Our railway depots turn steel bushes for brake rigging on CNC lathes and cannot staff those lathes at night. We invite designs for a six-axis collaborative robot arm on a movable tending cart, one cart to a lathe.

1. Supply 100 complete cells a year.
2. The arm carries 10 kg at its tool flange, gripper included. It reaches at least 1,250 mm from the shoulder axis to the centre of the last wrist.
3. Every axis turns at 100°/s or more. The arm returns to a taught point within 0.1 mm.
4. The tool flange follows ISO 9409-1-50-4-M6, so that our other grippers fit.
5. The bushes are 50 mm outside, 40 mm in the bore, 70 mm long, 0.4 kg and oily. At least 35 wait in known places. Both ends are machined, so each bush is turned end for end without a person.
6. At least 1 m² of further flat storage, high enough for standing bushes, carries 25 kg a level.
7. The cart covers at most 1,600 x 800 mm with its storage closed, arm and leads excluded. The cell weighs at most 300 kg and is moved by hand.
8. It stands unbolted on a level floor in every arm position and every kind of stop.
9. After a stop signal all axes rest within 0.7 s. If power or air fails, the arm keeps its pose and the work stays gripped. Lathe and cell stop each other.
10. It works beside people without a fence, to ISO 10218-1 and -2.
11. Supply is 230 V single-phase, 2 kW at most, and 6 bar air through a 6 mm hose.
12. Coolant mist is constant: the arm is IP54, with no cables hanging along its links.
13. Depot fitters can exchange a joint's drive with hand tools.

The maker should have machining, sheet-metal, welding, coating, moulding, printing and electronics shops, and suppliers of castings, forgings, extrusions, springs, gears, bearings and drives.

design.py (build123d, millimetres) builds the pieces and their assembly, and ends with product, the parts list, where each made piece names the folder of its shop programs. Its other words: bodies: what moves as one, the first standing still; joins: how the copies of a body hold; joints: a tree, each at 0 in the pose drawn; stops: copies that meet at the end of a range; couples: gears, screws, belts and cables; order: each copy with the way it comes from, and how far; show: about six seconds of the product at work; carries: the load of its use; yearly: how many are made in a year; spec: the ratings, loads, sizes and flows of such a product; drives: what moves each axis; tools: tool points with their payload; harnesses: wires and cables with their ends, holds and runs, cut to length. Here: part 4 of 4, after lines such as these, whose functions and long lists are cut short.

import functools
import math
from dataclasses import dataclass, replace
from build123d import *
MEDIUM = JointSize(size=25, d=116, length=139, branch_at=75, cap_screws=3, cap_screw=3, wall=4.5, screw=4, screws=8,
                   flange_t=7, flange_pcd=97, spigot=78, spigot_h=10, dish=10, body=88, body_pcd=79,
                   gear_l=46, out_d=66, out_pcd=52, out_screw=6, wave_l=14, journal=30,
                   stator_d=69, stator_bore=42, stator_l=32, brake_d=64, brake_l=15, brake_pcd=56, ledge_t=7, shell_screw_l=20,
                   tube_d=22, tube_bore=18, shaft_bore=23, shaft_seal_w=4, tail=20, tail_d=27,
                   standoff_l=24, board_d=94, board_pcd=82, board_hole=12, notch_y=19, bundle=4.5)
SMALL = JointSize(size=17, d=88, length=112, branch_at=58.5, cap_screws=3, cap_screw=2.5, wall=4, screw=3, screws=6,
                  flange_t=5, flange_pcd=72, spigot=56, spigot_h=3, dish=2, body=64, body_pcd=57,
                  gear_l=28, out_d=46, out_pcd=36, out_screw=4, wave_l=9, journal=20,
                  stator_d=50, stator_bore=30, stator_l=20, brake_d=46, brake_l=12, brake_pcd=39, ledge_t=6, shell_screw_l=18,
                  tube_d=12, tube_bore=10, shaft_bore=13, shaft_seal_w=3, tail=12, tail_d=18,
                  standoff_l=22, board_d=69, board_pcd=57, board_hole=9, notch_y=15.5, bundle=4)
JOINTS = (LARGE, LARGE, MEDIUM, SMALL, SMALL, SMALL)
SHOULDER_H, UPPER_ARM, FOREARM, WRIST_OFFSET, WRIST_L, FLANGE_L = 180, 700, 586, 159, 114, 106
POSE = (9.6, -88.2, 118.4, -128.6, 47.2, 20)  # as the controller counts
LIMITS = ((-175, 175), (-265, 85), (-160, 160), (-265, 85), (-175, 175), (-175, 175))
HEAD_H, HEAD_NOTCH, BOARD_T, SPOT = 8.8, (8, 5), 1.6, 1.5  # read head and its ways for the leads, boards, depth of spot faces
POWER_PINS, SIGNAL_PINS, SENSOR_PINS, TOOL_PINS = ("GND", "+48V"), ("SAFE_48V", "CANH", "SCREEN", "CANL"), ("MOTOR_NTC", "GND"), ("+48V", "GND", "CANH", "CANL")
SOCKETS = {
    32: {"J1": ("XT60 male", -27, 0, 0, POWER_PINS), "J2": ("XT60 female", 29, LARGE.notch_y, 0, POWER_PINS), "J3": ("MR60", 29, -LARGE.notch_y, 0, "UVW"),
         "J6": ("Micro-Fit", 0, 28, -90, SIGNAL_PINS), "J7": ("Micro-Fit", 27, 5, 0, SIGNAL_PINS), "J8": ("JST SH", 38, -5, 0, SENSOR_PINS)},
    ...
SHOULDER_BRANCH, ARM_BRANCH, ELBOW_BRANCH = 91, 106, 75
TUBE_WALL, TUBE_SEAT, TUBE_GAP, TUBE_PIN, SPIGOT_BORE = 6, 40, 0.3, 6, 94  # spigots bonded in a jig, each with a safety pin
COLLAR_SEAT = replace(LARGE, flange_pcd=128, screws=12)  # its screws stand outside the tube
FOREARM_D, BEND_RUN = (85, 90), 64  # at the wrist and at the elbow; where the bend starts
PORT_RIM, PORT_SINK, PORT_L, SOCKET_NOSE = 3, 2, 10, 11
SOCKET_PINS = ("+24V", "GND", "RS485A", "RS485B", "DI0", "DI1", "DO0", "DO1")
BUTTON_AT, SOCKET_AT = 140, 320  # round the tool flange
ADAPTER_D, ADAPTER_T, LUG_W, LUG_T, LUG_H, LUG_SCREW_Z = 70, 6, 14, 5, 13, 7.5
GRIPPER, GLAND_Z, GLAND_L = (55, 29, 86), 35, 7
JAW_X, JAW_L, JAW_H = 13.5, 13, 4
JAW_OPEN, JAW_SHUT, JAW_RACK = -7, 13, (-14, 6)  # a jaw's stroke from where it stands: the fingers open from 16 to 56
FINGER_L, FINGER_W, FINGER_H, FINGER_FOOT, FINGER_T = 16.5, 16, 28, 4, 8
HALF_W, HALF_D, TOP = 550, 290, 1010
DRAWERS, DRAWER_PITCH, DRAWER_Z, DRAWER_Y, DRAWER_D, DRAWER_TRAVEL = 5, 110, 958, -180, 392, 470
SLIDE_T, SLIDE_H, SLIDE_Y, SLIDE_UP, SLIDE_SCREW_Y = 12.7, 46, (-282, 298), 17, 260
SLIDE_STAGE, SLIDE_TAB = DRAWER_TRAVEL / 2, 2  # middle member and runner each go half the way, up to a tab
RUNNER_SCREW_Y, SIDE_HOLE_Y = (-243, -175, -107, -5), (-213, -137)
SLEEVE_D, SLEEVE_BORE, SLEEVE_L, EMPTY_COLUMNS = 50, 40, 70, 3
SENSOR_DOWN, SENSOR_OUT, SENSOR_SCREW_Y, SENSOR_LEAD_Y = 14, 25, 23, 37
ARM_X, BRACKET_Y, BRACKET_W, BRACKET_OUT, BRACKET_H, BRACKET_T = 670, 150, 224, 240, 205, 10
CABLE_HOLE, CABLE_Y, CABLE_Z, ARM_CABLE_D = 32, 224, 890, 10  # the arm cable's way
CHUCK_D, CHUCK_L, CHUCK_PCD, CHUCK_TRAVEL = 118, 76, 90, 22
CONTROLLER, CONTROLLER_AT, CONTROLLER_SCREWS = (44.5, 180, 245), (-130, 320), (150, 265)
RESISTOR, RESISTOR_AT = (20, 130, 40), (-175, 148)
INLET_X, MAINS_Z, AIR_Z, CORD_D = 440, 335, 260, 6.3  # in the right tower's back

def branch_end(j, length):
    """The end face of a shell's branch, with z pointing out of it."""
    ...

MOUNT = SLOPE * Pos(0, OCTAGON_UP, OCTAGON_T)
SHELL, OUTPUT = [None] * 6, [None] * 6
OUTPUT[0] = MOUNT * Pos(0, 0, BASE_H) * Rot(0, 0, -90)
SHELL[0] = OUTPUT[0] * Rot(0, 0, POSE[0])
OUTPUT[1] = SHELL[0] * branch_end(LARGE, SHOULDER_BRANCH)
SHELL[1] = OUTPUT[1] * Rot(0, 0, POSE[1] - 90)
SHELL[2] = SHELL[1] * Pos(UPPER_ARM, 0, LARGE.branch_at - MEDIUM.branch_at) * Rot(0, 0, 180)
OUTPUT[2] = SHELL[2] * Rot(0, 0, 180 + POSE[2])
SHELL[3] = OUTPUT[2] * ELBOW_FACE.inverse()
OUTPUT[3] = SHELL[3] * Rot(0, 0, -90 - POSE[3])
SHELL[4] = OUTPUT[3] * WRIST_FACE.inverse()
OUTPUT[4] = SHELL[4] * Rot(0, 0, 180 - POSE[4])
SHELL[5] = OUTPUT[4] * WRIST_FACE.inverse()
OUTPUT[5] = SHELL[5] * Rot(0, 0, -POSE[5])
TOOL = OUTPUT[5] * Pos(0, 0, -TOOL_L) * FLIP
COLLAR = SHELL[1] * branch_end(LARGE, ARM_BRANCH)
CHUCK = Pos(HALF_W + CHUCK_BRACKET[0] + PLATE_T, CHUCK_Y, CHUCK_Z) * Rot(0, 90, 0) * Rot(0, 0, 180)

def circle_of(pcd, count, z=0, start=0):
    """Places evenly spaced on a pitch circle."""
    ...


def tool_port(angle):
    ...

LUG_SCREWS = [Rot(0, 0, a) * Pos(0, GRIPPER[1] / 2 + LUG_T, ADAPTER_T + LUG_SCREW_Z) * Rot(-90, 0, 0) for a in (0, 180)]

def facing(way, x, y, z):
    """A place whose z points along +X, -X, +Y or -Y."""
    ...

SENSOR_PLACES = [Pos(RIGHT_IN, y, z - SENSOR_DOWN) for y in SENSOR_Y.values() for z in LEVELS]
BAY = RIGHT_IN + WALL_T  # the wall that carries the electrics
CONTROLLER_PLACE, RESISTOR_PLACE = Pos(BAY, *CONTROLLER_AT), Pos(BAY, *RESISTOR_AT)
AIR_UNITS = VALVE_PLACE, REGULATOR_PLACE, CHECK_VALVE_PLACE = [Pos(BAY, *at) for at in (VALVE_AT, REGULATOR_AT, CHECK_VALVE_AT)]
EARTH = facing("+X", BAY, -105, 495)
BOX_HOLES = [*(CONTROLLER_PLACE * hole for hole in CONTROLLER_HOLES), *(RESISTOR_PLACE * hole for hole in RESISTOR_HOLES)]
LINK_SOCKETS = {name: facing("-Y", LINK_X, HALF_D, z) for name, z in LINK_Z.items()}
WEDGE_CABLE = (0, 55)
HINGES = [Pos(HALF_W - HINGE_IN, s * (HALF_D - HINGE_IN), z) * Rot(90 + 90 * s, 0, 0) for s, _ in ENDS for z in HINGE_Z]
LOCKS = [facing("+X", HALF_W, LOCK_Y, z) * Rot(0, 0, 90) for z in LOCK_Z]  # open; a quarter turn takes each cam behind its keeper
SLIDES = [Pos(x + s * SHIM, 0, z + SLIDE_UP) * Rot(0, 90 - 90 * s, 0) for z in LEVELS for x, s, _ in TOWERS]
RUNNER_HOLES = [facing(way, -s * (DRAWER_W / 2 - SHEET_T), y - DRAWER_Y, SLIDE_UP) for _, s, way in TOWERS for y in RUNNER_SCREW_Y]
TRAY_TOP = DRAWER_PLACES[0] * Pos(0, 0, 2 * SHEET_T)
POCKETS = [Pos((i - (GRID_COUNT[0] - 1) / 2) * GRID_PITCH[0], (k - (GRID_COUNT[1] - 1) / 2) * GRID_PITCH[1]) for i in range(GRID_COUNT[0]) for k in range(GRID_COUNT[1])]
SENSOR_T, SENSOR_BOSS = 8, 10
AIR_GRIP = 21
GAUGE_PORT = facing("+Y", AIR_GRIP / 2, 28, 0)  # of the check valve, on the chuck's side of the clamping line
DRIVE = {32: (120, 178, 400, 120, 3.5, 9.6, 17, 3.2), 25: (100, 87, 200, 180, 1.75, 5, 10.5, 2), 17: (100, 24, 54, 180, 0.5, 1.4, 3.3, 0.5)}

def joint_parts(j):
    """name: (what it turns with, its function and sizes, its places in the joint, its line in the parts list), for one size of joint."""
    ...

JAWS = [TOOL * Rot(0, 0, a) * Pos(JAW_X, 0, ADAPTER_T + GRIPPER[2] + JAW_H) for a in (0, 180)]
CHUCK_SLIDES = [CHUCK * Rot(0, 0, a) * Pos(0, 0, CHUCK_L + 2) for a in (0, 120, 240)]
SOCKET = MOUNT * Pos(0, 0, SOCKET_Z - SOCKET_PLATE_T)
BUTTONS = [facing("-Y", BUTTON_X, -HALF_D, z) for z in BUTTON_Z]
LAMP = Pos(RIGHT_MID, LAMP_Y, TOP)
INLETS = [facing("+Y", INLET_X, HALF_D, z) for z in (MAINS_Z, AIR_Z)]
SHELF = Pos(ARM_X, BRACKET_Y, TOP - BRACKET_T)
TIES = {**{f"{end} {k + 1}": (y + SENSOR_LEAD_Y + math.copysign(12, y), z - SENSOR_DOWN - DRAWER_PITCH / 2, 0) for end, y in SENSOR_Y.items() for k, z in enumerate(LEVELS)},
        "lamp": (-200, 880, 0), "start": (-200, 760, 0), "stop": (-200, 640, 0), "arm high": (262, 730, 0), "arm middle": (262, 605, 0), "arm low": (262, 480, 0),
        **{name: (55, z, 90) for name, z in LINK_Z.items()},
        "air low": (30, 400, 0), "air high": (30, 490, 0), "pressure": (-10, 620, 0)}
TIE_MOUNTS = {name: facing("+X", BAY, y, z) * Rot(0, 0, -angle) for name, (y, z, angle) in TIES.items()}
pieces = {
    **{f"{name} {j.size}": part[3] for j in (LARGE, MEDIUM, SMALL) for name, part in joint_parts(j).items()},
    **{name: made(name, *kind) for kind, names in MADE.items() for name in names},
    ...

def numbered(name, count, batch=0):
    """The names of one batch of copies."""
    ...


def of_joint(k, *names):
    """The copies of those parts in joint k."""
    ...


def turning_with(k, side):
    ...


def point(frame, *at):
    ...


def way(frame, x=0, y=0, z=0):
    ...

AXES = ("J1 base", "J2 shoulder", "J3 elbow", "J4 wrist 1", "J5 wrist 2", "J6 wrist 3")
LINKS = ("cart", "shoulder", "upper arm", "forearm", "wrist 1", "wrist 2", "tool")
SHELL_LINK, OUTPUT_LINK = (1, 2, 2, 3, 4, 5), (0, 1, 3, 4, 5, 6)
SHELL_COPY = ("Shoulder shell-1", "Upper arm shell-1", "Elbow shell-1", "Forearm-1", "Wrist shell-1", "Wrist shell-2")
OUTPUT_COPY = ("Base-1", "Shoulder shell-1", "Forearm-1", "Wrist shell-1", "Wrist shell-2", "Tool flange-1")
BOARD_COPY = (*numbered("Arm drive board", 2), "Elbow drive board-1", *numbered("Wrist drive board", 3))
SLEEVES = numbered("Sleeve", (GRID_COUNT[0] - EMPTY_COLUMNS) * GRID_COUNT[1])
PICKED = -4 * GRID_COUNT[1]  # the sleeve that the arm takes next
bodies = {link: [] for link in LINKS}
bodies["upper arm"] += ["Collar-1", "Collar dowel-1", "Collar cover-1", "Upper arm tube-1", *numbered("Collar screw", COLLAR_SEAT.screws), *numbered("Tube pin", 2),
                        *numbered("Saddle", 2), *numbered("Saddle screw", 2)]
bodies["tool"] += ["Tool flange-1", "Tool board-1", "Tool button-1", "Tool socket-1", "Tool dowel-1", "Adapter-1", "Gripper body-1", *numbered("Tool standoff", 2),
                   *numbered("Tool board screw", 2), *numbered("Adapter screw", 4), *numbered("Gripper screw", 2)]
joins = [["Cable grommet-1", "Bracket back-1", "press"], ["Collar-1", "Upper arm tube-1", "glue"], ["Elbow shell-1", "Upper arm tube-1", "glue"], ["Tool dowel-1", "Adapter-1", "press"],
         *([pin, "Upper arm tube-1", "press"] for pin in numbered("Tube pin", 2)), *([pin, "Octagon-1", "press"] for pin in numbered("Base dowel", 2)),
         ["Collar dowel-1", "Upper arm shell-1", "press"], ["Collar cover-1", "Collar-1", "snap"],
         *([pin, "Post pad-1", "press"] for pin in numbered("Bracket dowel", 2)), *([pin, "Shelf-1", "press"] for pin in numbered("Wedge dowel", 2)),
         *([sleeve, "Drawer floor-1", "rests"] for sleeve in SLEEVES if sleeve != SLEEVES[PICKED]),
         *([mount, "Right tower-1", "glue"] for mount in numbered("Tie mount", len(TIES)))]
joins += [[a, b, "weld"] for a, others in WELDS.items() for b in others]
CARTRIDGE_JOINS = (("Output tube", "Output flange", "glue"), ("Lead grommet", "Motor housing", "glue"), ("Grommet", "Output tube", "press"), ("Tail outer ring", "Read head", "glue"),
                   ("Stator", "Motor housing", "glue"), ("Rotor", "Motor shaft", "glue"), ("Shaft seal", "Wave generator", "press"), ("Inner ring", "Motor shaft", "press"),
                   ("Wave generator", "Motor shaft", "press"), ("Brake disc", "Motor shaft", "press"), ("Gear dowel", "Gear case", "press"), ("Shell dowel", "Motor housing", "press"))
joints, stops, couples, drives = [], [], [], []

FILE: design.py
for k, j in enumerate(JOINTS):
    ratio, rated, peak, speed = DRIVE[j.size][:4]
    rotor, line = f"J{k + 1} rotor", {"at": point(SHELL[k], 0, 0, j.flange_t + 8), "axis": way(SHELL[k], z=1 if k < 3 else -1)}
    bodies[LINKS[SHELL_LINK[k]]] += [SHELL_COPY[k], BOARD_COPY[k], *turning_with(k, "shell")]
    bodies[LINKS[OUTPUT_LINK[k]]] += turning_with(k, "output")
    bodies[rotor] = turning_with(k, "rotor")
    joins += [[copy, *of_joint(k, b), how] for a, b, how in CARTRIDGE_JOINS for copy in of_joint(k, a)]
    joins += [[*of_joint(k, name), seats[k], how] for name, seats, how in (("Flange dowel", OUTPUT_COPY, "press"), ("Seam seal", SHELL_COPY, "glue"), ("Board grommet", BOARD_COPY, "press"))]
    joints += [{"name": AXES[k], "type": "hinge", "on": LINKS[k], "moves": LINKS[k + 1], **line, "range": [end - POSE[k] for end in LIMITS[k]]},
               {"name": rotor, "type": "hinge", "on": LINKS[SHELL_LINK[k]], "moves": rotor, **line, "at": point(SHELL[k], 0, 0, j.z_stator)}]
    couples.append({"follows": rotor, "drive": AXES[k], "ratio": ratio if k < 2 else -ratio, "between": of_joint(k, "Wave generator", "Gear output"), "unit": True})
    drives.append({"joint": AXES[k], "by": of_joint(k, "Stator", "Rotor"), "rated": rated, "peak": peak, "speed": speed, "brake": True})

HEAT_STACKS = [[f"{name}-{k + 1}" for name in ("Bridge pad", "Heat block", "Cap pad")] for k in range(2)]
for k, stack in enumerate(HEAT_STACKS):
    bodies[LINKS[SHELL_LINK[k]]] += stack
    joins += [[upper, lower, "glue"] for upper, lower in zip(stack, [BOARD_COPY[k], *stack])]

for k, place in enumerate(JAWS):
    name, jaw = f"finger {k + 1}", f"Gripper jaw-{k + 1}"
    bodies[name] = [jaw, f"Finger-{k + 1}", *numbered("Finger screw", 2, k), *numbered("Finger pad", 2, k)]
    joins += [[pad, f"Finger-{k + 1}", "glue"] for pad in numbered("Finger pad", 2, k)]
    joints.append({"name": name, "type": "slide", "on": "tool", "moves": name, "at": point(place), "axis": way(place, x=-1), "range": [JAW_OPEN, JAW_SHUT]})
    stops += [{"joint": name, "at": end, "between": [jaw, "Gripper body-1"]} for end in (JAW_OPEN, JAW_SHUT)]
    drives.append({"joint": name, "by": ["Gripper body-1", jaw], "rated": 50, "peak": 50, "speed": 40, "brake": True})

for k, place in enumerate(CHUCK_SLIDES):
    name, slide = f"chuck jaw {k + 1}", f"Chuck slide-{k + 1}"
    bodies[name] = [slide, f"Chuck jaw-{k + 1}", *numbered("Jaw screw", 2, k)]
    joints.append({"name": name, "type": "slide", "on": "cart", "moves": name, "at": point(place, 30, 0, -10), "axis": way(place, x=1), "range": [0, CHUCK_TRAVEL]})
    stops += [{"joint": name, "at": end, "between": [slide, "Chuck body-1"]} for end in (0, CHUCK_TRAVEL)]
    drives.append({"joint": name, "by": ["Chuck body-1", slide], "rated": 500, "peak": 750, "speed": 50})

# A drawer's 470 mm are two stages: the middle members in the rails, and the runners in the middle members. The right runner drags its middle member along.
for k in range(DRAWERS):
    left, right, tray = (f"{name} {k + 1}" for name in ("left slide", "right slide", "drawer"))
    bodies[left], bodies[right] = ([member] for member in numbered("Slide middle", 2, k))
    bodies[tray] = [f"Drawer frame-{k + 1}", f"Drawer floor-{k + 1}", f"Drawer flag-{k + 1}", *numbered("Slide runner", 2, k), *numbered("Floor rivet", 4, k),
                    *numbered("Runner screw", len(RUNNER_HOLES), k)]
    for name, on, n, members in ((left, "cart", 2 * k, ("middle", "rail")), (tray, left, 2 * k, ("runner", "middle")), (right, "cart", 2 * k + 1, ("middle", "rail"))):
        pair = [f"Slide {member}-{n + 1}" for member in members]
        joints.append({"name": name, "type": "slide", "on": on, "moves": name, "at": point(SLIDES[n], SLIDE_T / 2, DRAWER_Y, 0), "axis": (0, 1, 0), "range": [0, SLIDE_STAGE], "holds_by": pair})
        stops += [{"joint": name, "at": end, "between": pair} for end in (0, SLIDE_STAGE)]
    joints[-1]["after"] = {left: SLIDE_STAGE}
bodies["drawer 1"] += ["Grid plate-1", *numbered("Grid spacer", 4), *numbered("Grid screw", 4), *SLEEVES[:PICKED], *SLEEVES[PICKED + 1:]]
POCKET, LIFT = TRAY_TOP * POCKETS[PICKED], 200
bodies["workpiece"] = [SLEEVES[PICKED]]
joints.append({"name": "workpiece", "type": "slide", "on": "drawer 1", "moves": "workpiece", "at": point(POCKET), "axis": (0, 0, 1), "range": [0, LIFT], "loose": True})

bodies["front door"] = ["Front door-1", "Door lip-1", *numbered("Hinge leaf", 2), *numbered("Hinge screw", 4)]
bodies["rear door"] = ["Rear door-1", *numbered("Hinge leaf", 2, 1), *numbered("Hinge screw", 4, 1), *numbered("Lock housing", 2), *numbered("Lock nut", 2)]
joints += [{"name": "rear door", "type": "hinge", "on": "cart", "moves": "rear door", "at": point(HINGES[2]), "axis": (0, 0, 1), "range": [0, 90]},
           {"name": "front door", "type": "hinge", "on": "cart", "moves": "front door", "at": point(HINGES[0]), "axis": (0, 0, -1), "range": [0, 90], "after": {"rear door": 90}}]
for k, door in enumerate(("Front door", "Rear door")):
    stops += [{"joint": door.lower(), "at": 0, "between": [f"{door}-1", f"Keeper-{k + 1}"]}, {"joint": door.lower(), "at": 90, "between": [f"{door}-1", f"Hinge arm-{2 * k + 1}"]}]
for k, place in enumerate(LOCKS):
    name, pair = f"lock {k + 1}", [f"Lock insert-{k + 1}", f"Lock housing-{k + 1}"]
    bodies[name] = [f"Lock insert-{k + 1}", f"Lock cam-{k + 1}", f"Cam screw-{k + 1}"]
    joints.append({"name": name, "type": "hinge", "on": "rear door", "moves": name, "at": point(place), "axis": (2 * k - 1, 0, 0), "range": [0, 90], "holds_by": pair})
    stops += [{"joint": name, "at": end, "between": pair} for end in (0, 90)]


# ---------------------------------------------------------------- order of assembly
ABOVE, BELOW, LEFT, RIGHT, FRONT, BACK = (0, 0, 1), (0, 0, -1), (-1, 0, 0), (1, 0, 0), (0, -1, 0), (0, 1, 0)


def put(names, side=None, travel=40):
    names = [names] if isinstance(names, str) else list(names)
    return {"put": names, "from": side, "travel": travel} if side else {"put": names}


def put_round(names, *path):
    return {"put": names, "path": path}


def group(name, *steps):
    return {"group": name, "steps": list(steps)}


def cartridge(k):
    """Builds joint k's cartridge aside, and bolts its output flange to the link that it turns against.
    Brake hub and wave generator are pressed on while the shaft's other end stands on an anvil; the gear then slides over its generator.
    For service it comes apart by its screws: both encoder rings slip off, and flange and tube draw out together."""
    back, front, far = way(SHELL[k], z=1), way(SHELL[k], z=-1), JOINTS[k].length
    rings = of_joint(k, "Inner ring", "Outer ring")

    def step(side, *names):
        return put(of_joint(k, *names), side, far)

    def locked(name, frame):
        return [step(back, name), *(put(screw, way(frame * place, z=1), 12) for screw, place in zip(of_joint(k, f"{name} screw"), joint_parts(JOINTS[k])[f"{name} screw"][2]))]

    return [
        group(f"rotor {k + 1}", step(None, "Motor shaft"), step(back, "Rotor"), put(rings[1::2], back, far)),
        group(f"output {k + 1}", step(None, "Output flange"), step(back, "Output tube"), step(front, "Grommet")),
        group(f"gear {k + 1}", step(None, "Gear case", "Gear output"), step(back, "Gear dowel")),
        group(f"head {k + 1}", step(None, "Read head"), step(back, "Tail outer ring", "Tail inner ring")),
        group(f"cartridge {k + 1}", step(None, "Motor housing"), step(back, "Shell dowel"), put(rings[::2], front, far), step(front, "Retaining ring"),
              step(back, "Stator"), step(back, "Lead grommet"), put(f"@rotor {k + 1}", back, far), step(back, "Wave spring"), step(back, "Bearing carrier"), step(back, "Carrier screw"),
              step(back, "Brake body", "Brake disc"), step(back, "Brake screw"), step(front, "Wave generator"), step(front, "Shaft seal"),
              put(f"@gear {k + 1}", front, far), step(front, "Gear screw"), put(f"@output {k + 1}", front, far), step(front, "Output screw"),
              *locked("Motor ring", SHELL[k]), put(f"@head {k + 1}", back, far), step(back, "Head screw"), *locked("Output ring", OUTPUT[k])),
        put(of_joint(k, "Flange dowel"), back), put(f"@cartridge {k + 1}", back), step(back, "Flange screw"),
    ]


def sealed(k):
    return put(of_joint(k, "Seam seal"), way(SHELL[k], z=-1))


def housed(k, name):
    """Brings joint k's shell and cartridge together, and fits its drive board."""
    back = way(SHELL[k], z=1)
    return [put(name, way(SHELL[k], z=1 if k < 2 else -1), JOINTS[k].length), put(of_joint(k, "Shell screw"), back, 90), put(of_joint(k, "Standoff"), back, 70),
            put(BOARD_COPY[k], back), put(of_joint(k, "Board grommet"), back), put(of_joint(k, "Board screw"), back)]


def drawer(k):
    """Rivets drawer k together, and hangs it on its slides."""
    name = f"tray {k + 1}"
    grid = [*in_turn(ABOVE, numbered("Grid spacer", 4), "Grid plate-1"), put(numbered("Grid screw", 4), BELOW)] if k == 0 else []
    steps = [group(name, put(f"Drawer frame-{k + 1}"), put(f"Drawer flag-{k + 1}", BELOW), put(f"Drawer floor-{k + 1}", ABOVE, 60), put(numbered("Floor rivet", 4, k), ABOVE))]
    for n, side in enumerate((RIGHT, LEFT), 2 * k):
        steps += [put(numbered("Slide shim", 2, n), side), put([f"Slide {member}-{n + 1}" for member in ("rail", "middle", "runner")], side), put(numbered("Slide screw", 2, n), side)]
    steps += [put(numbered(part, 2 * DRAWERS)[k::DRAWERS], LEFT) for part in ("Drawer sensor", "Sensor screw")]
    screws = [put(numbered("Runner screw", len(RUNNER_SCREW_Y), n), side) for n, side in enumerate((RIGHT, LEFT), 2 * k)]
    return steps + [put(f"@{name}", FRONT, 400), *screws, *grid]


def in_turn(side, *names):
    return [put(name, side) for name in names]


UP_ARM, OUT_TOOL, IN_TOOL, ALONG_TUBE = way(MOUNT, z=1), way(TOOL, z=1), way(TOOL, z=-1), way(COLLAR, z=1)
order = [
    put(["Left base plate-1", "Middle base plate-1", "Right base plate-1"]),
    *in_turn(ABOVE, numbered("Base rail", 2), numbered("Cleat", 4), numbered("Keeper", 2), "Post-1", "Floor-1"), put("Post pad-1", RIGHT), put("Post brace-1", LEFT),
    group("left tower", put("Left tower-1"), put(numbered("Left tie bar", 2), ABOVE)),
    group("chuck bracket", put("Chuck bracket-1"), put("Chuck flange-1", RIGHT)),
    group("side", put("Side panel-1"), put("Keeper-3", LEFT), put("@chuck bracket", RIGHT)),
    group("right tower", put("Right tower-1"), *(put([f"Hinge arm-{n}", f"Hinge leaf-{n}"], RIGHT, 60) for n in range(1, 5)), put("@side", RIGHT), put(numbered("Right tie bar", 2), ABOVE)),
    group("bracket", put("Bracket back-1"), put(numbered("Cheek", 2), RIGHT), put("Shelf-1", ABOVE)),
    group("wedge", put("Wedge foot-1"), put(numbered("Wedge gusset", 2), ABOVE), *in_turn(UP_ARM, "Wedge slope-1", "Octagon-1", numbered("Base dowel", 2))),
    group("front leaf", put("Front door-1"), put("Door lip-1", LEFT)),
    group("rear leaf", put("Rear door-1"), *(put([f"Lock housing-{n}", f"Lock insert-{n}"], RIGHT) for n in (1, 2)),
          *in_turn(LEFT, numbered("Lock nut", 2), numbered("Lock cam", 2), numbered("Cam screw", 2))),
    put("@left tower", ABOVE, 60), put("@right tower", ABOVE, 920),
    *(put(numbered("Tower screw", 2, n), (FRONT, BACK)[n % 2]) for n in range(4)),
    put("Lower panel-1", FRONT), put("Lower panel-2", BACK),
    # the weldments are powder-coated here
    *(put([f"Caster {part}-{n}" for part in ("frame", "wheel", "foot", "lever")], BELOW) for n in range(1, 5)), put(numbered("Caster screw", 16), BELOW, 120),
    put(numbered("Handle", 2), LEFT), put(numbered("Handle screw", 4), RIGHT, 160),
    put(numbered("Bracket dowel", 2), RIGHT), put("@bracket", RIGHT), put(numbered("Bracket bolt", 4), RIGHT, 260),
    put(numbered("Wedge dowel", 2), ABOVE), put("@wedge", ABOVE), put(numbered("Wedge bolt", 4), BELOW, 220),
    put(["Control box-1", "Brake resistor-1", "Valve-1", "Check valve-1", "Regulator-1"], RIGHT, 160),
    put([*numbered("Box screw", len(BOX_HOLES)), *numbered("Air unit screw", 2 * len(AIR_UNITS))], RIGHT, 160), put("Pressure switch-1", BACK, 20),
    *(put_round([f"Tie mount-{n}" for n, (y, _, _) in enumerate(TIES.values(), 1) if s * (y - BRACKET_Y) > 0], (60, 0, 0), (0, aside, -200), (160, 0, 0)) for s, aside in ((-1, 28), (1, -10))),
    put(["Machine socket-1", "Pendant socket-1"], BACK), put_round(numbered("Wall socket nut", 2), (0, -50, 0), (160, 0, 0)),
    put("Earth lock washer-1", RIGHT, 160), put("Earth screw-1", RIGHT, 160),
    put(["Mains gland-1", "Air inlet-1"], BACK), put(numbered("Inlet nut", 2), FRONT, 20),
    put(["Start button-1", "Stop button-1"], FRONT, 60), put_round(numbered("Panel nut", 2), (0, 50, 0), (0, 0, -150), (160, 0, 0)),
    put(["Chuck body-1", *numbered("Chuck slide", 3)], RIGHT), put(numbered("Chuck bolt", 3), RIGHT, 100), *in_turn(RIGHT, numbered("Chuck jaw", 3), numbered("Jaw screw", 6)),
    group("lamp top", put("Right top-1"), put(["Lamp base-1", "Lamp dome-1"], ABOVE), put("Panel nut-3", BELOW)),
    *in_turn(ABOVE, "Left top-1", "@lamp top", numbered("Top screw", 4)),
    *(step for k in reversed(range(DRAWERS)) for step in drawer(k)),
    group("socket", put("Socket plate-1"), put("Base socket-1", way(MOUNT, z=-1)), put("Socket nut-1", UP_ARM)),
    group("foot", put("Base-1"), put("@socket", way(MOUNT, z=-1), 60), put(numbered("Socket plate screw", 3), way(MOUNT, z=-1), 60), *cartridge(0)),
    group("shoulder shell", put("Shoulder shell-1"), sealed(0), *cartridge(1)),
    group("upper arm link", put("Upper arm shell-1"), *in_turn(ALONG_TUBE, "Collar dowel-1", "Collar-1"), put(numbered("Collar screw", COLLAR_SEAT.screws), ALONG_TUBE, 80),
          *(put(name, ALONG_TUBE, 80) for name in ("Collar cover-1", "Upper arm tube-1", "Elbow shell-1")), put(numbered("Tube pin", 2), way(COLLAR, x=1)),
          *in_turn(way(COLLAR, x=-1), numbered("Saddle", 2), numbered("Saddle screw", 2)), sealed(1), sealed(2)),
    group("forearm link", put("Forearm-1"), sealed(3), *cartridge(2)),
    group("first wrist", put("Wrist shell-1"), sealed(4), *cartridge(3)),
    group("tool end", put("Tool flange-1"), put(numbered("Tool standoff", 2), IN_TOOL, 50), *in_turn(IN_TOOL, "Tool board-1", numbered("Tool board screw", 2)),
          put("Tool button-1", way(OUTPUT[5] * tool_port(BUTTON_AT), z=1)), put("Tool socket-1", way(OUTPUT[5] * tool_port(SOCKET_AT), z=1)), *cartridge(5)),
    group("second wrist", put("Wrist shell-2"), sealed(5), *housed(5, "@tool end"), *cartridge(4)),
    put("@foot", UP_ARM), put(numbered("Base bolt", 4), UP_ARM, 100), put("Cable grommet-1", RIGHT, 260),
    *(step for k, name in enumerate(("@shoulder shell", "@upper arm link", "@forearm link", "@first wrist", "@second wrist")) for step in housed(k, name)),
    group("adapter", put("Adapter-1"), put("Tool dowel-1", IN_TOOL)),
    *in_turn(OUT_TOOL, "@adapter", numbered("Adapter screw", 4), ["Gripper body-1", *numbered("Gripper jaw", 2)], numbered("Finger", 2), numbered("Finger screw", 4), numbered("Finger pad", 4)),
    *(put(f"Gripper screw-{n + 1}", way(TOOL * place, z=1)) for n, place in enumerate(LUG_SCREWS)),
    *(put(copy, way(SHELL[k], z=1), 30) for k, stack in enumerate(HEAT_STACKS) for copy in stack),
    *(put(of_joint(k, name), way(SHELL[k], z=1), 20) for k in range(6) for name in ("Gasket", "Cap", "Cap screw")),
    put("@front leaf", RIGHT, 60), put("@rear leaf", RIGHT, 60), put(numbered("Hinge screw", 8), RIGHT),
    put(SLEEVES, ABOVE),
]


# ---------------------------------------------------------------- wiring
def lead(copy, frame, at, out, row, by="lead", **more):
    """A harness's end on a bought unit; at, out and row are in that frame."""
    return {"on": copy, "by": by, "at": point(frame, *at), "out": way(frame, *out), "row": way(frame, *row), **more}


def on_drive(k, ref, threaded=True):
    """threaded: the plug goes on after its wires have been threaded."""
    return {"board": BOARD_COPY[k], "ref": ref, "after": of_joint(k, "Board screw")[-1], "keyed": "each bus lead reaches only its own socket", "fitted_in_place": threaded}


def straight_through(a, b, wires):
    """Pin to pin; wires: (net, size and colour, amps)."""
    return [[net, f"{a}.{pin}", f"{b}.{pin}", *rest] for pin, (net, *rest) in enumerate(wires, 1)]


def cable(kind, d, a, b, cores, pins_a=None, pins_b=None):
    """cores: (net, colour, amps), on pins 1, 2, 3 and so on unless an end's pins are given."""
    in_line = range(1, len(cores) + 1)
    return {"kind": kind, "d": d, "from": a, "to": b, "cores": [[net, str(p), str(q), *rest] for p, q, (net, *rest) in zip(pins_a or in_line, pins_b or in_line, cores)]}


def past_ledge(k, side):
    """From the branch of shell k up through a notch of its board."""
    j = JOINTS[k]
    r = j.board_d / 2
    return [point(SHELL[k], *at) for at in ((j.body / 2 + 7, side * 9, j.z_deck - 2), (r - 2, side * j.notch_y, j.z_board - 8), (r - 5.5, side * j.notch_y, j.z_board + 1))]


# Free lengths of the motor's, the encoder's, the brake's and the thermistor's leads, and the motor's wire, by gear size
LEADS = {32: (95, 45, 50, 95, "AWG14 PTFE"), 25: (80, 34, 36, 90, "AWG16 PTFE"), 17: (75, 33, 34, None, "AWG22 silicone")}


def joint_leads(k):
    j, frame = JOINTS[k], SHELL[k]
    (*lengths, sensor_length, gauge), loop, notch = LEADS[j.size], j.board_d / 2 + 1.5, j.brake_d / 2 - HEAD_NOTCH[1]
    root = frame * facing("+X", j.stator_d / 2, 0, j.z_lead)
    spots = [point(root * place) for place in circle_of(3.6 if j is SMALL else 5, 5 if sensor_length else 3)]

    def on_stator(pins):
        return lead(*of_joint(k, "Stator"), root, (0, 0, 0), ABOVE, BACK, pins={str(n): at for n, at in enumerate(pins, 1)})

    units = {
        "motor": ("J3", on_stator(spots), [point(frame, j.body / 2 + 2, 0, j.z_lead), *past_ledge(k, -1)],
                  [(net, f"{gauge} {colour}", DRIVE[j.size][6]) for net, colour in zip("UVW", ("brown", "black", "grey"))]),
        "encoder": ("J4", lead(*of_joint(k, "Read head"), frame, (0, notch, j.z_tail + 2), BACK, LEFT, pitch=1), [point(frame, 0, loop, j.z_board - 1)],
                    [(net, f"AWG30 PTFE {colour}", 0.05) for net, colour in zip(("+3V3", "GND", "SCK", "MISO", "CS1", "CS2"), COLOURS)]),
        "brake": ("J5", lead(*of_joint(k, "Brake body"), frame, (0, -notch - 2, j.z_head), ABOVE, RIGHT, pitch=1.25), [point(frame, 0, -loop, j.z_board - 3)],
                  [("SAFE_48V", "AWG28 silicone orange", 0.2), ("BRAKE", "AWG28 silicone blue", 0.2)]),
    }
    motor, *others = [{"name": f"J{k + 1} {name}", "after": of_joint(k, "Board screw")[-1], "ends": {name: end, "drive": on_drive(k, ref, name == "motor")},
                       "runs": [[name, length, *points, "drive"]], "wires": straight_through(name, "drive", wires)}
                      for length, (name, (ref, end, points, wires)) in zip(lengths, units.items())]
    if sensor_length:
        motor["ends"]["thermistor"] = on_drive(k, "J8", False)
        motor["runs"].append(["motor", sensor_length, *units["motor"][2], "thermistor"])
        motor["wires"] += [[net, f"motor.{n + 3}", f"thermistor.{n}", "AWG30 PTFE white", 0.01] for n, net in enumerate(SENSOR_PINS, 1)]
    return [motor, *others]


def bus_plugs(k, name, refs):
    """name: (end, its nets pin by pin), for the plugs by which the bus meets drive k; refs: HUB or BRANCH."""
    sockets = SOCKETS[JOINTS[k].size]
    return {f"{name}{kind}": ({**on_drive(k, ref), "out": way(SHELL[k] * Rot(0, 0, sockets[ref][3]), x=1)}, sockets[ref][4]) for kind, ref in zip(("", " signals"), refs) if ref in sockets}


def bus(source, sink, amps, gauge, feed="+48V"):
    """Ends, wires and cable between two sets of plugs. The supply comes from the net feed, on two wires a pole from 1 A.
    CAN is a twisted pair, and has a screen where both ends have a pin for it."""
    def pins(plugs, net):
        return [f"{name}.{pin}" for name, (_, nets) in plugs.items() for pin, known in enumerate(nets, 1) if known == net]

    def wires(start, net, size, load, count=1):
        return [[net if start == net else f"{start}>{net}", a, b, size, load / count] for a, b in zip((count * pins(source, start))[:count], count * pins(sink, net))]

    count = 2 if amps > 1 else 1
    link = {"ends": {name: end for name, (end, _) in {**source, **sink}.items()},
            "wires": [*wires(feed, "+48V", f"AWG{gauge} silicone red", amps, count), *wires("GND", "GND", f"AWG{gauge} silicone black", amps, count),
                      *wires("SAFE_48V", "SAFE_48V", "AWG26 silicone orange", SAFE_AMPS)]}
    if pins(source, "SCREEN") and pins(sink, "SCREEN"):
        (a, pins_a), (b, pins_b) = (zip(*(pins(plugs, net)[0].split(".") for net, _, _ in CAN_CORES)) for plugs in (source, sink))
        link["cables"] = [cable(*CAN_CABLE, a[0], b[0], CAN_CORES, pins_a, pins_b)]
    else:
        link["wires"] += [wire for net, colour, load in CAN_CORES[:2] for wire in wires(net, net, f"AWG26 twisted pair {colour}", load)]
    return link


def through_joint(k, link, near, *far, **holds):
    """The bus from joint k's drive to the far end. It twists along the axis, between the grommets in board and output flange, and is laid straight at mid-range.
    near: the free length from each hub plug to the board; far: the runs beyond the flange."""
    j = JOINTS[k]
    return {"name": f"Bus through J{k + 1}", "after": f"@cartridge {k + 1}", **link,
            "holds": {"board": {"by": of_joint(k, "Board grommet")[0], "at": point(SHELL[k], 0, 0, j.z_board - 1.8), "along": way(SHELL[k], z=-1), "after": of_joint(k, "Board grommet")[0]},
                      "grommet": {"by": of_joint(k, "Grommet")[0], "at": point(OUTPUT[k], 0, 0, 1.5 - j.spigot_h), "along": way(OUTPUT[k], z=-1)}, **holds},
            "runs": [*([plug, length, "board"] for plug, length in zip(("hub", "hub signals"), near)), {"via": ["board", j.z_board + j.spigot_h - 1, "grommet"], "cover": "twisted"}, *far]}


def covered(cover, *via):
    return {"via": list(via), "cover": cover}


def fork(k):
    """Where the bus parts for the two plugs on the branch's side of drive k."""
    j = JOINTS[k]
    return {"at": point(SHELL[k], j.board_d / 2 + 1, 12, j.z_board - 19), "along": way(SHELL[k], z=1), "body": LINKS[SHELL_LINK[k]]}


def forked(k, name, power, signals):
    """The two runs from that fork to the plugs."""
    round_edge = point(SHELL[k], JOINTS[k].board_d / 2 + 1.5, 8, JOINTS[k].z_board - 2)
    return [[f"{name} fork", power, past_ledge(k, 1)[2], name], [f"{name} fork", signals, round_edge, f"{name} signals"]]


def taped(copy, frame, at, along):
    return {"by": "tape", "on": copy, "at": point(frame, *at), "along": way(frame, *along)}


def tie(name, d):
    place = TIE_MOUNTS[name]
    return {"tie": f"Tie mount-{list(TIES).index(name) + 1}", "at": point(place, 0, 0, 5.2 + d / 2), "along": way(place, x=1)}


def on_box(by, y, z, out, **more):
    return lead("Control box-1", CONTROLLER_PLACE, (CONTROLLER[0] / 2, y, z), out, BACK if out[2] else ABOVE, by, **more)


def on_valve(y, out, copy="Valve-1", place=VALVE_PLACE):
    return lead(copy, place, (AIR_GRIP / 2, y, 16 * out[2]), out, BACK, "fitting")


def hose(name, a, b, *run, **holds):
    return {"name": name, "after": "Jaw screw-6", "ends": {"a": a, "b": b}, "holds": holds, "runs": [["a", *run, "b"]], "cables": [{"kind": "PU hose 6x4", "d": 6, "from": "a", "to": "b"}]}


def drawer_sensors(n, end, box, last):
    """The five sensors at one end of the drawers' way; last: the free length from the lowest tie to the box."""
    ties, places = [f"{end} {k + 1}" for k in range(DRAWERS)], SENSOR_PLACES[n * DRAWERS:]
    plugs = {f"drawer {k + 1}": lead(copy, places[k], (SENSOR_BOSS, SENSOR_LEAD_Y, 0), RIGHT, BACK, "M5 4") for k, copy in enumerate(numbered("Drawer sensor", DRAWERS, n))}
    return {"name": f"Sensors, {end}", "after": "Sensor screw-1", "ends": {"box": box, **plugs}, "holds": {name: tie(name, 3.4 * math.sqrt(k + 1)) for k, name in enumerate(ties)},
            "runs": [*([plug, 85, name] for plug, name in zip(plugs, ties)), *([a, DRAWER_PITCH + 2, b] for a, b in zip(ties, ties[1:])), {"via": [ties[-1], last, "box"], "cover": "braid"}],
            "cables": [cable("3x0.14 cable", 3, plug, "box", [("+24V", "brown", 0.02), ("GND", "blue", 0.02), (f"{end.upper()}{k + 1}", "black", 0.01)], THREE_WIRE, range(3 * k + 1, 3 * k + 4))
                       for k, plug in enumerate(plugs)]}


def wall_socket(name, nets, d, y, lengths):
    """A socket in the tower's back, wired to the box by a screened cable."""
    return {"name": f"{name.title()} socket", "after": "Inlet nut-2", "holds": {"tie": tie(name, d)}, "runs": [["socket", lengths[0], "tie", lengths[1], "box"]],
            "ends": {"socket": lead(f"{name.title()} socket-1", LINK_SOCKETS[name], (0, 0, 9), ABOVE, RIGHT), "box": on_box(f"Micro-Fit 2x{len(nets) // 2}", y, BOX_TOP, ABOVE, fitted_in_place=True)},
            "cables": [cable(f"{len(nets)}x0.14 screened cable", d, "socket", "box", [(net, colour, 0.3) for net, colour in zip(nets, 2 * COLOURS)])]}


THREE_WIRE = (1, 3, 4)  # IEC 60947-5-2: brown, blue, black
ARM_AMPS, WRIST_AMPS, TOOL_AMPS, SAFE_AMPS = 18, 6, 0.6, 1.3
ARM_WIRE, WRIST_WIRE, TOOL_WIRE = (ARM_AMPS, 16), (WRIST_AMPS, 22), (TOOL_AMPS, 22)
HUB, BRANCH = ("J1", "J6"), ("J2", "J7")
BASE_PINS = ("+48V", "GND", "+48V", "GND", "SAFE_48V", "CANH", "CANL", "SCREEN")
CAN_CABLE, CAN_CORES = ("2x0.05 screened twisted pair, FEP torsion cable with drain wire", 1.6), (("CANH", "yellow", 0.05), ("CANL", "green", 0.05), ("SCREEN", "grey", 0))
MACHINE_NETS = ("+24V", "GND", "CYCLE_START", "CYCLE_DONE", "DOOR_OPEN", "DOOR_IS_OPEN", "CLAMP_WORK", "WORK_CLAMPED",
                "TEST_A", "MACHINE_STOP_A", "TEST_B", "MACHINE_STOP_B", "STOP_OUT_A1", "STOP_OUT_A2", "STOP_OUT_B1", "STOP_OUT_B2")
PENDANT_NETS = ("+24V", "GND", "TX_P", "TX_N", "RX_P", "RX_N", "TEST_A", "PENDANT_STOP_A", "TEST_B", "PENDANT_STOP_B")
COLOURS = ("red", "black", "yellow", "green", "white", "grey", "blue", "violet")
CHUCK_LINES = (("clamp", -10), ("unclamp", 10))
BOX_TOP, BOX_SIDE = CONTROLLER[2] / 2, CONTROLLER[1] / 2
TOOL_SOCKET, TOOL_BUTTON = OUTPUT[5] * tool_port(SOCKET_AT), OUTPUT[5] * tool_port(BUTTON_AT)
# Rails: 230 V 8.7 A by the mains cord to the control box (switch, fuse, earth bond to the tower).
#   48 V 18 A without end, and 33 A for 3 s (any axis's whole sweep; the controller slows moves of several axes to keep to it), behind the box's electronic fuse: to the bridges of J1 to J3, by XT60 plugs (30 A, 60 A for seconds).
#     Each pole is two AWG16, which bear the twist, soldered into one cup.
#   48 V 6 A for the wrists, behind a 6.3 A slow fuse on the elbow's drive, on two AWG22 and two Micro-Fit 3.0 pins (5 A each) a pole; 0.6 A for the tool board, behind 2 A on J6's drive.
#   SAFE_48V 1.3 A, fused at 2 A in the box, on a core of its own: all brake coils, and each drive's 12 V for gates and 3.3 V for logic and encoders.
#   24 V 1.5 A from the box for buttons, lamp, drawer sensors, valve, machine and pendant; 24 V 1 A from the tool board for the gripper.
# Each joint's drive takes its motor on J3 (17 A by MR60, 10.5 A by MR30, 3.3 A by Micro-Fit), both encoders on J4 and its brake on J5.
#   It stops the arm at 100 C on its bridge's thermistor, or at 120 C on the winding's (J8, on the three large motors).
# The box commands the drives over CAN, a twisted pair. Its screen is earthed in the box and runs on from board to board as far as J4; no screen bears the twist in the short wrists.
# The two break contacts of the stop button (Panel), the machine's stop and the pendant's hold the safety relays. On a stop all axes ramp down together within STOP_RAMP:
#   J1 and J2 at 3.8 rad/s2 at most, the others at 5.7. After STOP_DELAY the relays cut both 48 V feeds. No bridge can feed SAFE_48V, so the gates die and the brakes close without firmware.
#   The relays cut the valve's coils at once and pass the stop on to the machine. The valve's spool stays where it is, and the check valve keeps the chuck shut if the air fails too.
#   If the mains fail, the box starts the same ramp and its buffer feeds it until the relays cut; the arm starts only with the buffer charged.
#   After a drive's fault the brakes stop the arm alone; none gives more than its joint's peak torque.
# The box lets the arm move only while four drawers stand at their front sensors, so that no more than one hangs over the rear feet.
# The chopper lies on the arm's side of the relays: from 53 V it puts 1.3 kW into the brake resistor.
# Start button and lamp: Panel. Drawers: ten inputs, Sensors. Chuck: Valve cable, Chuck pressure and hoses.
# Gripper: RS-485, Gripper cable. Handshake: Machine socket. Teaching: Pendant socket.
harnesses = [
    *(harness for k in range(6) for harness in joint_leads(k)),
    through_joint(0, bus({"socket": (lead("Base socket-1", SOCKET, (0, 0, 9), ABOVE, RIGHT, pins={str(n): point(SOCKET * p) for n, p in enumerate(circle_of(9, len(BASE_PINS), 9), 1)}), BASE_PINS)},
                         bus_plugs(0, "hub", HUB), *ARM_WIRE), (18, 25), covered("twisted", "grommet", 44, "socket")),
    through_joint(1, bus(bus_plugs(0, "base", BRANCH), bus_plugs(1, "hub", HUB), *ARM_WIRE), (18, 25),
                  covered("twisted", "grommet", 62, past_ledge(0, 1)[0], "base fork"), *forked(0, "base", 37, 50), **{"base fork": fork(0)}),
    {"name": "Bus in the upper arm", "after": "Tube pin-2", **bus(bus_plugs(1, "shoulder", BRANCH), bus_plugs(2, "elbow", BRANCH), *ARM_WIRE),
     "holds": {"collar": taped("Collar-1", COLLAR, (0, SPIGOT_BORE / 2 - 4.5, 30), ABOVE), "shoulder fork": fork(1), "elbow fork": fork(2),
               "spigot": taped("Elbow shell-1", SHELL[2] * branch_end(MEDIUM, ELBOW_BRANCH), (0, SPIGOT_BORE / 2 - 4.5, 20), BELOW)},
     "runs": [covered("braid", "shoulder fork", 105, "collar", 495, "spigot", 75, "elbow fork"), *forked(1, "shoulder", 37, 50), *forked(2, "elbow", 35, 50)]},
    through_joint(2, bus(bus_plugs(2, "hub", HUB), bus_plugs(3, "far", BRANCH), *WRIST_WIRE, "FUSED_48V"), (27,),
                  covered("braid", "grommet", 548, point(SHELL[3], FOREARM - BEND_RUN, 0, SMALL.branch_at), "wall", 95, *past_ledge(3, 1)[1:], "far"),
                  wall=taped("Forearm-1", SHELL[3] * branch_end(SMALL, SMALL.d), (0, FOREARM_D[0] / 2 - SMALL.wall - 3, 0), BELOW)),
    *(through_joint(k, bus(bus_plugs(k, "hub", HUB), bus_plugs(k + 1, "far", BRANCH), *WRIST_WIRE), (15,), covered("twisted", "grommet", 66, *past_ledge(k + 1, 1), "far")) for k in (3, 4)),
    # plugged to the tool board first, then threaded
    through_joint(5, bus(bus_plugs(5, "hub", HUB), {"far": ({"board": "Tool board-1", "ref": "J1", "after": "Tool socket-1"}, TOOL_PINS)}, *TOOL_WIRE, "FUSED_48V"), (15,),
                  covered("twisted", "grommet", 26, "far")),
    {"name": "Tool socket", "after": "Tool socket-1", "ends": {"socket": lead("Tool socket-1", TOOL_SOCKET, (0, 0, -8), BELOW, BACK, pitch=1.15), "board": {"board": "Tool board-1", "ref": "J2"}},
     "runs": [["socket", 25, "board"]], "wires": straight_through("socket", "board", [(net, f"AWG28 silicone {colour}", 0.7) for net, colour in zip(SOCKET_PINS, COLOURS)])},
    {"name": "Tool button", "after": "Tool socket-1", "ends": {"button": lead("Tool button-1", TOOL_BUTTON, (0, 0, -11), BELOW, BACK, pitch=1.25), "board": {"board": "Tool board-1", "ref": "J3"}},
     "runs": [["button", 24, "board"]], "wires": straight_through("button", "board", [("GUIDE", "AWG28 silicone white", 0.01), ("GND", "AWG28 silicone black", 0.01)])},
    {"name": "Gripper cable", "after": "Gripper screw-2",
     "ends": {"gripper": lead("Gripper body-1", TOOL, (-GRIPPER[0] / 2 - GLAND_L, 0, ADAPTER_T + GLAND_Z), LEFT, BACK), "plug": lead("Tool socket-1", TOOL_SOCKET, (0, 0, SOCKET_NOSE), ABOVE, BACK, "M12 8", exit=OUT_TOOL)},
     "runs": [["gripper", 165, "plug"]], "cables": [cable("4x0.14 cable", 4, "gripper", "plug", [(net, colour, 0.5) for net, colour in zip(SOCKET_PINS[:4], COLOURS)])]},

    {"name": "Arm cable", "after": "Cable grommet-1", "ends": {"arm": lead("Base socket-1", SOCKET, (0, 0, -16), BELOW, RIGHT, "M17 8"), "box": on_box("M17 8", BOX_SIDE, 55, BACK)},
     "holds": {"wall": {"by": "Cable grommet-1", "at": (HALF_W, CABLE_Y, CABLE_Z), "along": LEFT}, **{name: tie(name, ARM_CABLE_D) for name in ("arm high", "arm middle", "arm low")}},
     "runs": [["arm", 317, point(SHELF, *WEDGE_CABLE, 0), "wall", 245, "arm high", 127, "arm middle", 127, "arm low", 310, "box"]],
     "cables": [cable("8x0.25 hybrid cable with a screened twisted pair", ARM_CABLE_D, "arm", "box",
                      [*((net, f"{colour} 1.5 mm2", ARM_AMPS / 2) for net, colour in zip(BASE_PINS, 2 * COLOURS[:2])), ("SAFE_48V", "orange", SAFE_AMPS), *CAN_CORES])]},
    {"name": "Brake resistor", "after": "Inlet nut-2", "runs": [["resistor", 80, "box"]],
     "ends": {"resistor": lead("Brake resistor-1", RESISTOR_PLACE, (RESISTOR[0] / 2, RESISTOR[1] / 2, 5), BACK, ABOVE, pitch=4), "box": on_box("XT30", 78, -BOX_TOP, BELOW)},
     "wires": straight_through("resistor", "box", [(net, "AWG16 silicone white", 2) for net in ("+48V", "CHOPPER")])},
    wall_socket("machine", MACHINE_NETS, 7, 48, (245, 295)),
    wall_socket("pendant", PENDANT_NETS, 6, 76, (245, 180)),
    {"name": "Mains cord", "after": "Inlet nut-2", "ends": {"mains": {"by": "open", "at": point(INLETS[0], 0, 0, 55), "out": FRONT}, "box": on_box("pluggable 5.08 3", BOX_SIDE, 15, BACK, fitted_in_place=True)},
     "holds": {"gland": {"by": "Mains gland-1", "at": point(INLETS[0], 0, 0, 6.5), "along": FRONT}}, "runs": [["mains", 49, "gland", 335, "box"]],
     "cables": [cable("3x1 mains cable", CORD_D, "mains", "box", [("L", "brown", 8.7), ("N", "blue", 8.7), ("PE", "green-yellow", 0)])]},
    {"name": "Earth bond", "after": "Inlet nut-2", "ends": {"box": on_box("ferrule", 25, BOX_TOP, ABOVE), "tower": lead("Earth screw-1", EARTH, (0, 0, 0.5), RIGHT, ABOVE, "ring M4")},
     "runs": [["box", 44, "tower"]], "wires": [["PE", "box.1", "tower.1", "1.5 mm2 green-yellow"]]},
    drawer_sensors(0, "front", on_box("Micro-Fit 2x8", -BOX_SIDE, 60, FRONT, fitted_in_place=True), 95),
    drawer_sensors(1, "rear", on_box("Micro-Fit 2x9", BOX_SIDE, 102, BACK, fitted_in_place=True), 310),
    {"name": "Panel", "after": "@lamp top",
     "ends": {"box": on_box("pluggable 3.81 10", -65, BOX_TOP, ABOVE), "light": lead("Lamp base-1", LAMP, (0, 0, -16), BELOW, BACK, pitch=2),
              **{f"{name} button": lead(f"{name.title()} button-1", place, (0, 0, -42), BELOW, RIGHT, "ferrule", pitch=4.5) for name, place in zip(("start", "stop"), BUTTONS)}},
     "holds": {name: tie(name, 6) for name in ("lamp", "start", "stop")},
     "runs": [["light", 185, "lamp", 123, "start", 123, "stop", 195, "box"], ["start button", 115, "start"], ["stop button", 130, "stop"]],
     "wires": [[net, end, f"box.{pin}", f"AWG22 {colour}", 0.1] for pin, (net, end, colour) in enumerate((
         ("RED", "light.1", "red"), ("AMBER", "light.2", "yellow"), ("GREEN", "light.3", "green"), ("GND", "light.4", "black"),
         ("+24V", "start button.1", "brown"), ("START", "start button.2", "white"), ("TEST_A", "stop button.1", "orange"), ("STOP_A", "stop button.2", "blue"),
         ("TEST_B", "stop button.3", "grey"), ("STOP_B", "stop button.4", "violet")), 1)]},
    {"name": "Valve cable", "after": "Inlet nut-2", "ends": {"valve": lead("Valve-1", VALVE_PLACE, (AIR_GRIP / 2, -50, -11), BELOW, BACK), "box": on_box("M8 4", -15, BOX_TOP, ABOVE)},
     "runs": [["valve", 185, "box"]], "cables": [cable("3x0.25 cable", 4, "valve", "box", [("CLAMP", "brown", 0.1), ("GND", "blue", 0.1), ("UNCLAMP", "black", 0.1)], pins_b=THREE_WIRE)]},
    {"name": "Chuck pressure", "after": "Inlet nut-2", "holds": {"tie": tie("pressure", 3)}, "runs": [["switch", 155, "tie", 205, "box"]],
     "ends": {"switch": lead("Pressure switch-1", CHECK_VALVE_PLACE * GAUGE_PORT, (0, 0, 34), ABOVE, RIGHT), "box": on_box("M8 4", 5, BOX_TOP, ABOVE, keyed="the valve's plug is female")},
     "cables": [cable("3x0.14 cable", 3, "switch", "box", [("+24V", "brown", 0.02), ("GND", "blue", 0.02), ("CHUCK_CLAMPED", "black", 0.01)], pins_b=THREE_WIRE)]},
    hose("Air supply", lead("Air inlet-1", INLETS[1], (0, 0, -9), BELOW, RIGHT, "fitting"), lead("Regulator-1", REGULATOR_PLACE, (16, 24, 0), BACK, ABOVE, "fitting"), 245),
    hose("Air to the valve", lead("Regulator-1", REGULATOR_PLACE, (16, -24, 0), FRONT, ABOVE, "fitting"), on_valve(0, BELOW), 180, "low", 93, "high", 240, (BAY + 45, -30, 570),
         low=tie("air low", 6), high=tie("air high", 6)),
    *(hose(f"Air from the valve, {name}", on_valve(y, ABOVE), on_valve(y, BELOW, "Check valve-1", CHECK_VALVE_PLACE), 59) for name, y in CHUCK_LINES),
    *(hose(f"Air to {name}", on_valve(y, ABOVE, "Check valve-1", CHECK_VALVE_PLACE), lead("Chuck body-1", CHUCK, (0, -y, 0), BELOW, RIGHT, "fitting"), 280) for name, y in CHUCK_LINES),
]

# ---------------------------------------------------------------- the work cycle
def axes_for(flange, wrist_side=1):
    tool = Plane(MOUNT.inverse() * flange)
    wrist = tool.origin - tool.z_dir * FLANGE_L
    j1 = math.atan2(-wrist.Y, -wrist.X) - math.asin(WRIST_OFFSET / math.hypot(wrist.X, wrist.Y))
    out, across = Vector(-math.cos(j1), -math.sin(j1)), Vector(math.sin(j1), -math.cos(j1))
    fifth = across.cross(tool.z_dir).normalized() * wrist_side
    far, high = (wrist - fifth * WRIST_L).dot(out), wrist.Z - fifth.Z * WRIST_L - SHOULDER_H
    j3 = math.acos((far**2 + high**2 - UPPER_ARM**2 - FOREARM**2) / (2 * UPPER_ARM * FOREARM))
    j2 = -math.atan2(high, far) - math.atan2(FOREARM * math.sin(j3), UPPER_ARM + FOREARM * math.cos(j3))
    j4, j5 = math.atan2(fifth.dot(out), fifth.Z) - j2 - j3, wrist_side * math.acos(tool.z_dir.dot(across))
    j6 = math.atan2(-wrist_side * tool.x_dir.dot(across), -wrist_side * tool.y_dir.dot(across))
    return {axis: round((math.degrees(angle) - low) % 360 + low - drawn, 3) for axis, angle, (low, _), drawn in zip(AXES, (j1, j2, j3, j4, j5, j6), LIMITS, POSE)}


def at_sleeve(pushed, lift, clear=0):
    """The arm with its fingers in the sleeve, or so far clear of it; pushed: how far the drawer has gone."""
    return {**axes_for(POCKET * Pos(0, pushed, lift + GRIP_REACH + clear) * Rot(0, 180, 0)), "drawer 1": pushed, "workpiece": lift}


def at_chuck(clear, aside=0):
    return axes_for(CHUCK * Pos(0, aside, CHUCK_L + GRIP_REACH + clear) * Rot(0, 180, 0), wrist_side=-1)


def carry(start, end, steps, seconds):
    """A straight move with the sleeve in hand."""
    return [{"move": at_sleeve(*(a + (b - a) * n / steps for a, b in zip(start, end))), "seconds": seconds / steps, "steady": True} for n in range(1, steps + 1)]


def jaws(name, count, travel):
    return {f"{name} {n + 1}": travel for n in range(count)}


GRIP_DEPTH, FINGERS_SPREAD, PUSHED = 18, 11.7, 200
GRIP_REACH = SLEEVE_L - GRIP_DEPTH + ADAPTER_T + GRIPPER[2] + JAW_H + FINGER_H
show = [
    {"move": {**at_chuck(150, 300), **jaws("finger", 2, JAW_OPEN)}, "seconds": 1.2},
    {"move": {**at_chuck(80), **jaws("finger", 2, JAW_SHUT), **jaws("chuck jaw", 3, CHUCK_TRAVEL)}, "seconds": 0.5},
    {"move": at_chuck(0), "seconds": 0.4},
    {"move": at_chuck(150, 300), "seconds": 0.6},
    {"move": at_sleeve(0, 0, 150), "seconds": 1.3},
    *({"move": at_sleeve(0, 0, clear), "seconds": 0.3} for clear in (25, 0)),
    {"move": jaws("finger", 2, FINGERS_SPREAD), "seconds": 0.2},
    *carry((0, 0), (PUSHED, 0), 10, 0.8),
    *carry((PUSHED, 0), (PUSHED, LIFT), 10, 0.8),
]

product = {
    "name": "Six-axis cobot on a CNC tending cart",
    "yearly": 100,
    "pieces": pieces,
    "bodies": bodies,
    "joins": joins,
    "joints": joints,
    "stops": stops,
    "couples": couples,
    "drives": drives,
    "tools": [{"on": "Tool flange-1", "at": point(TOOL), "payload_kg": 10}],
    "order": order,
    "harnesses": harnesses,
    "show": show,
    "carries": [{"on": ["Tool flange-1"], "newtons": 100}, {"on": ["Drawer floor-2"], "newtons": 300}],
    "spec": {"grams": 245000, "volts": 230, "watts": 2000, "mates": [["Tool flange-1", "PCD 50"], ["Base-1", "PCD 170"]]},
}
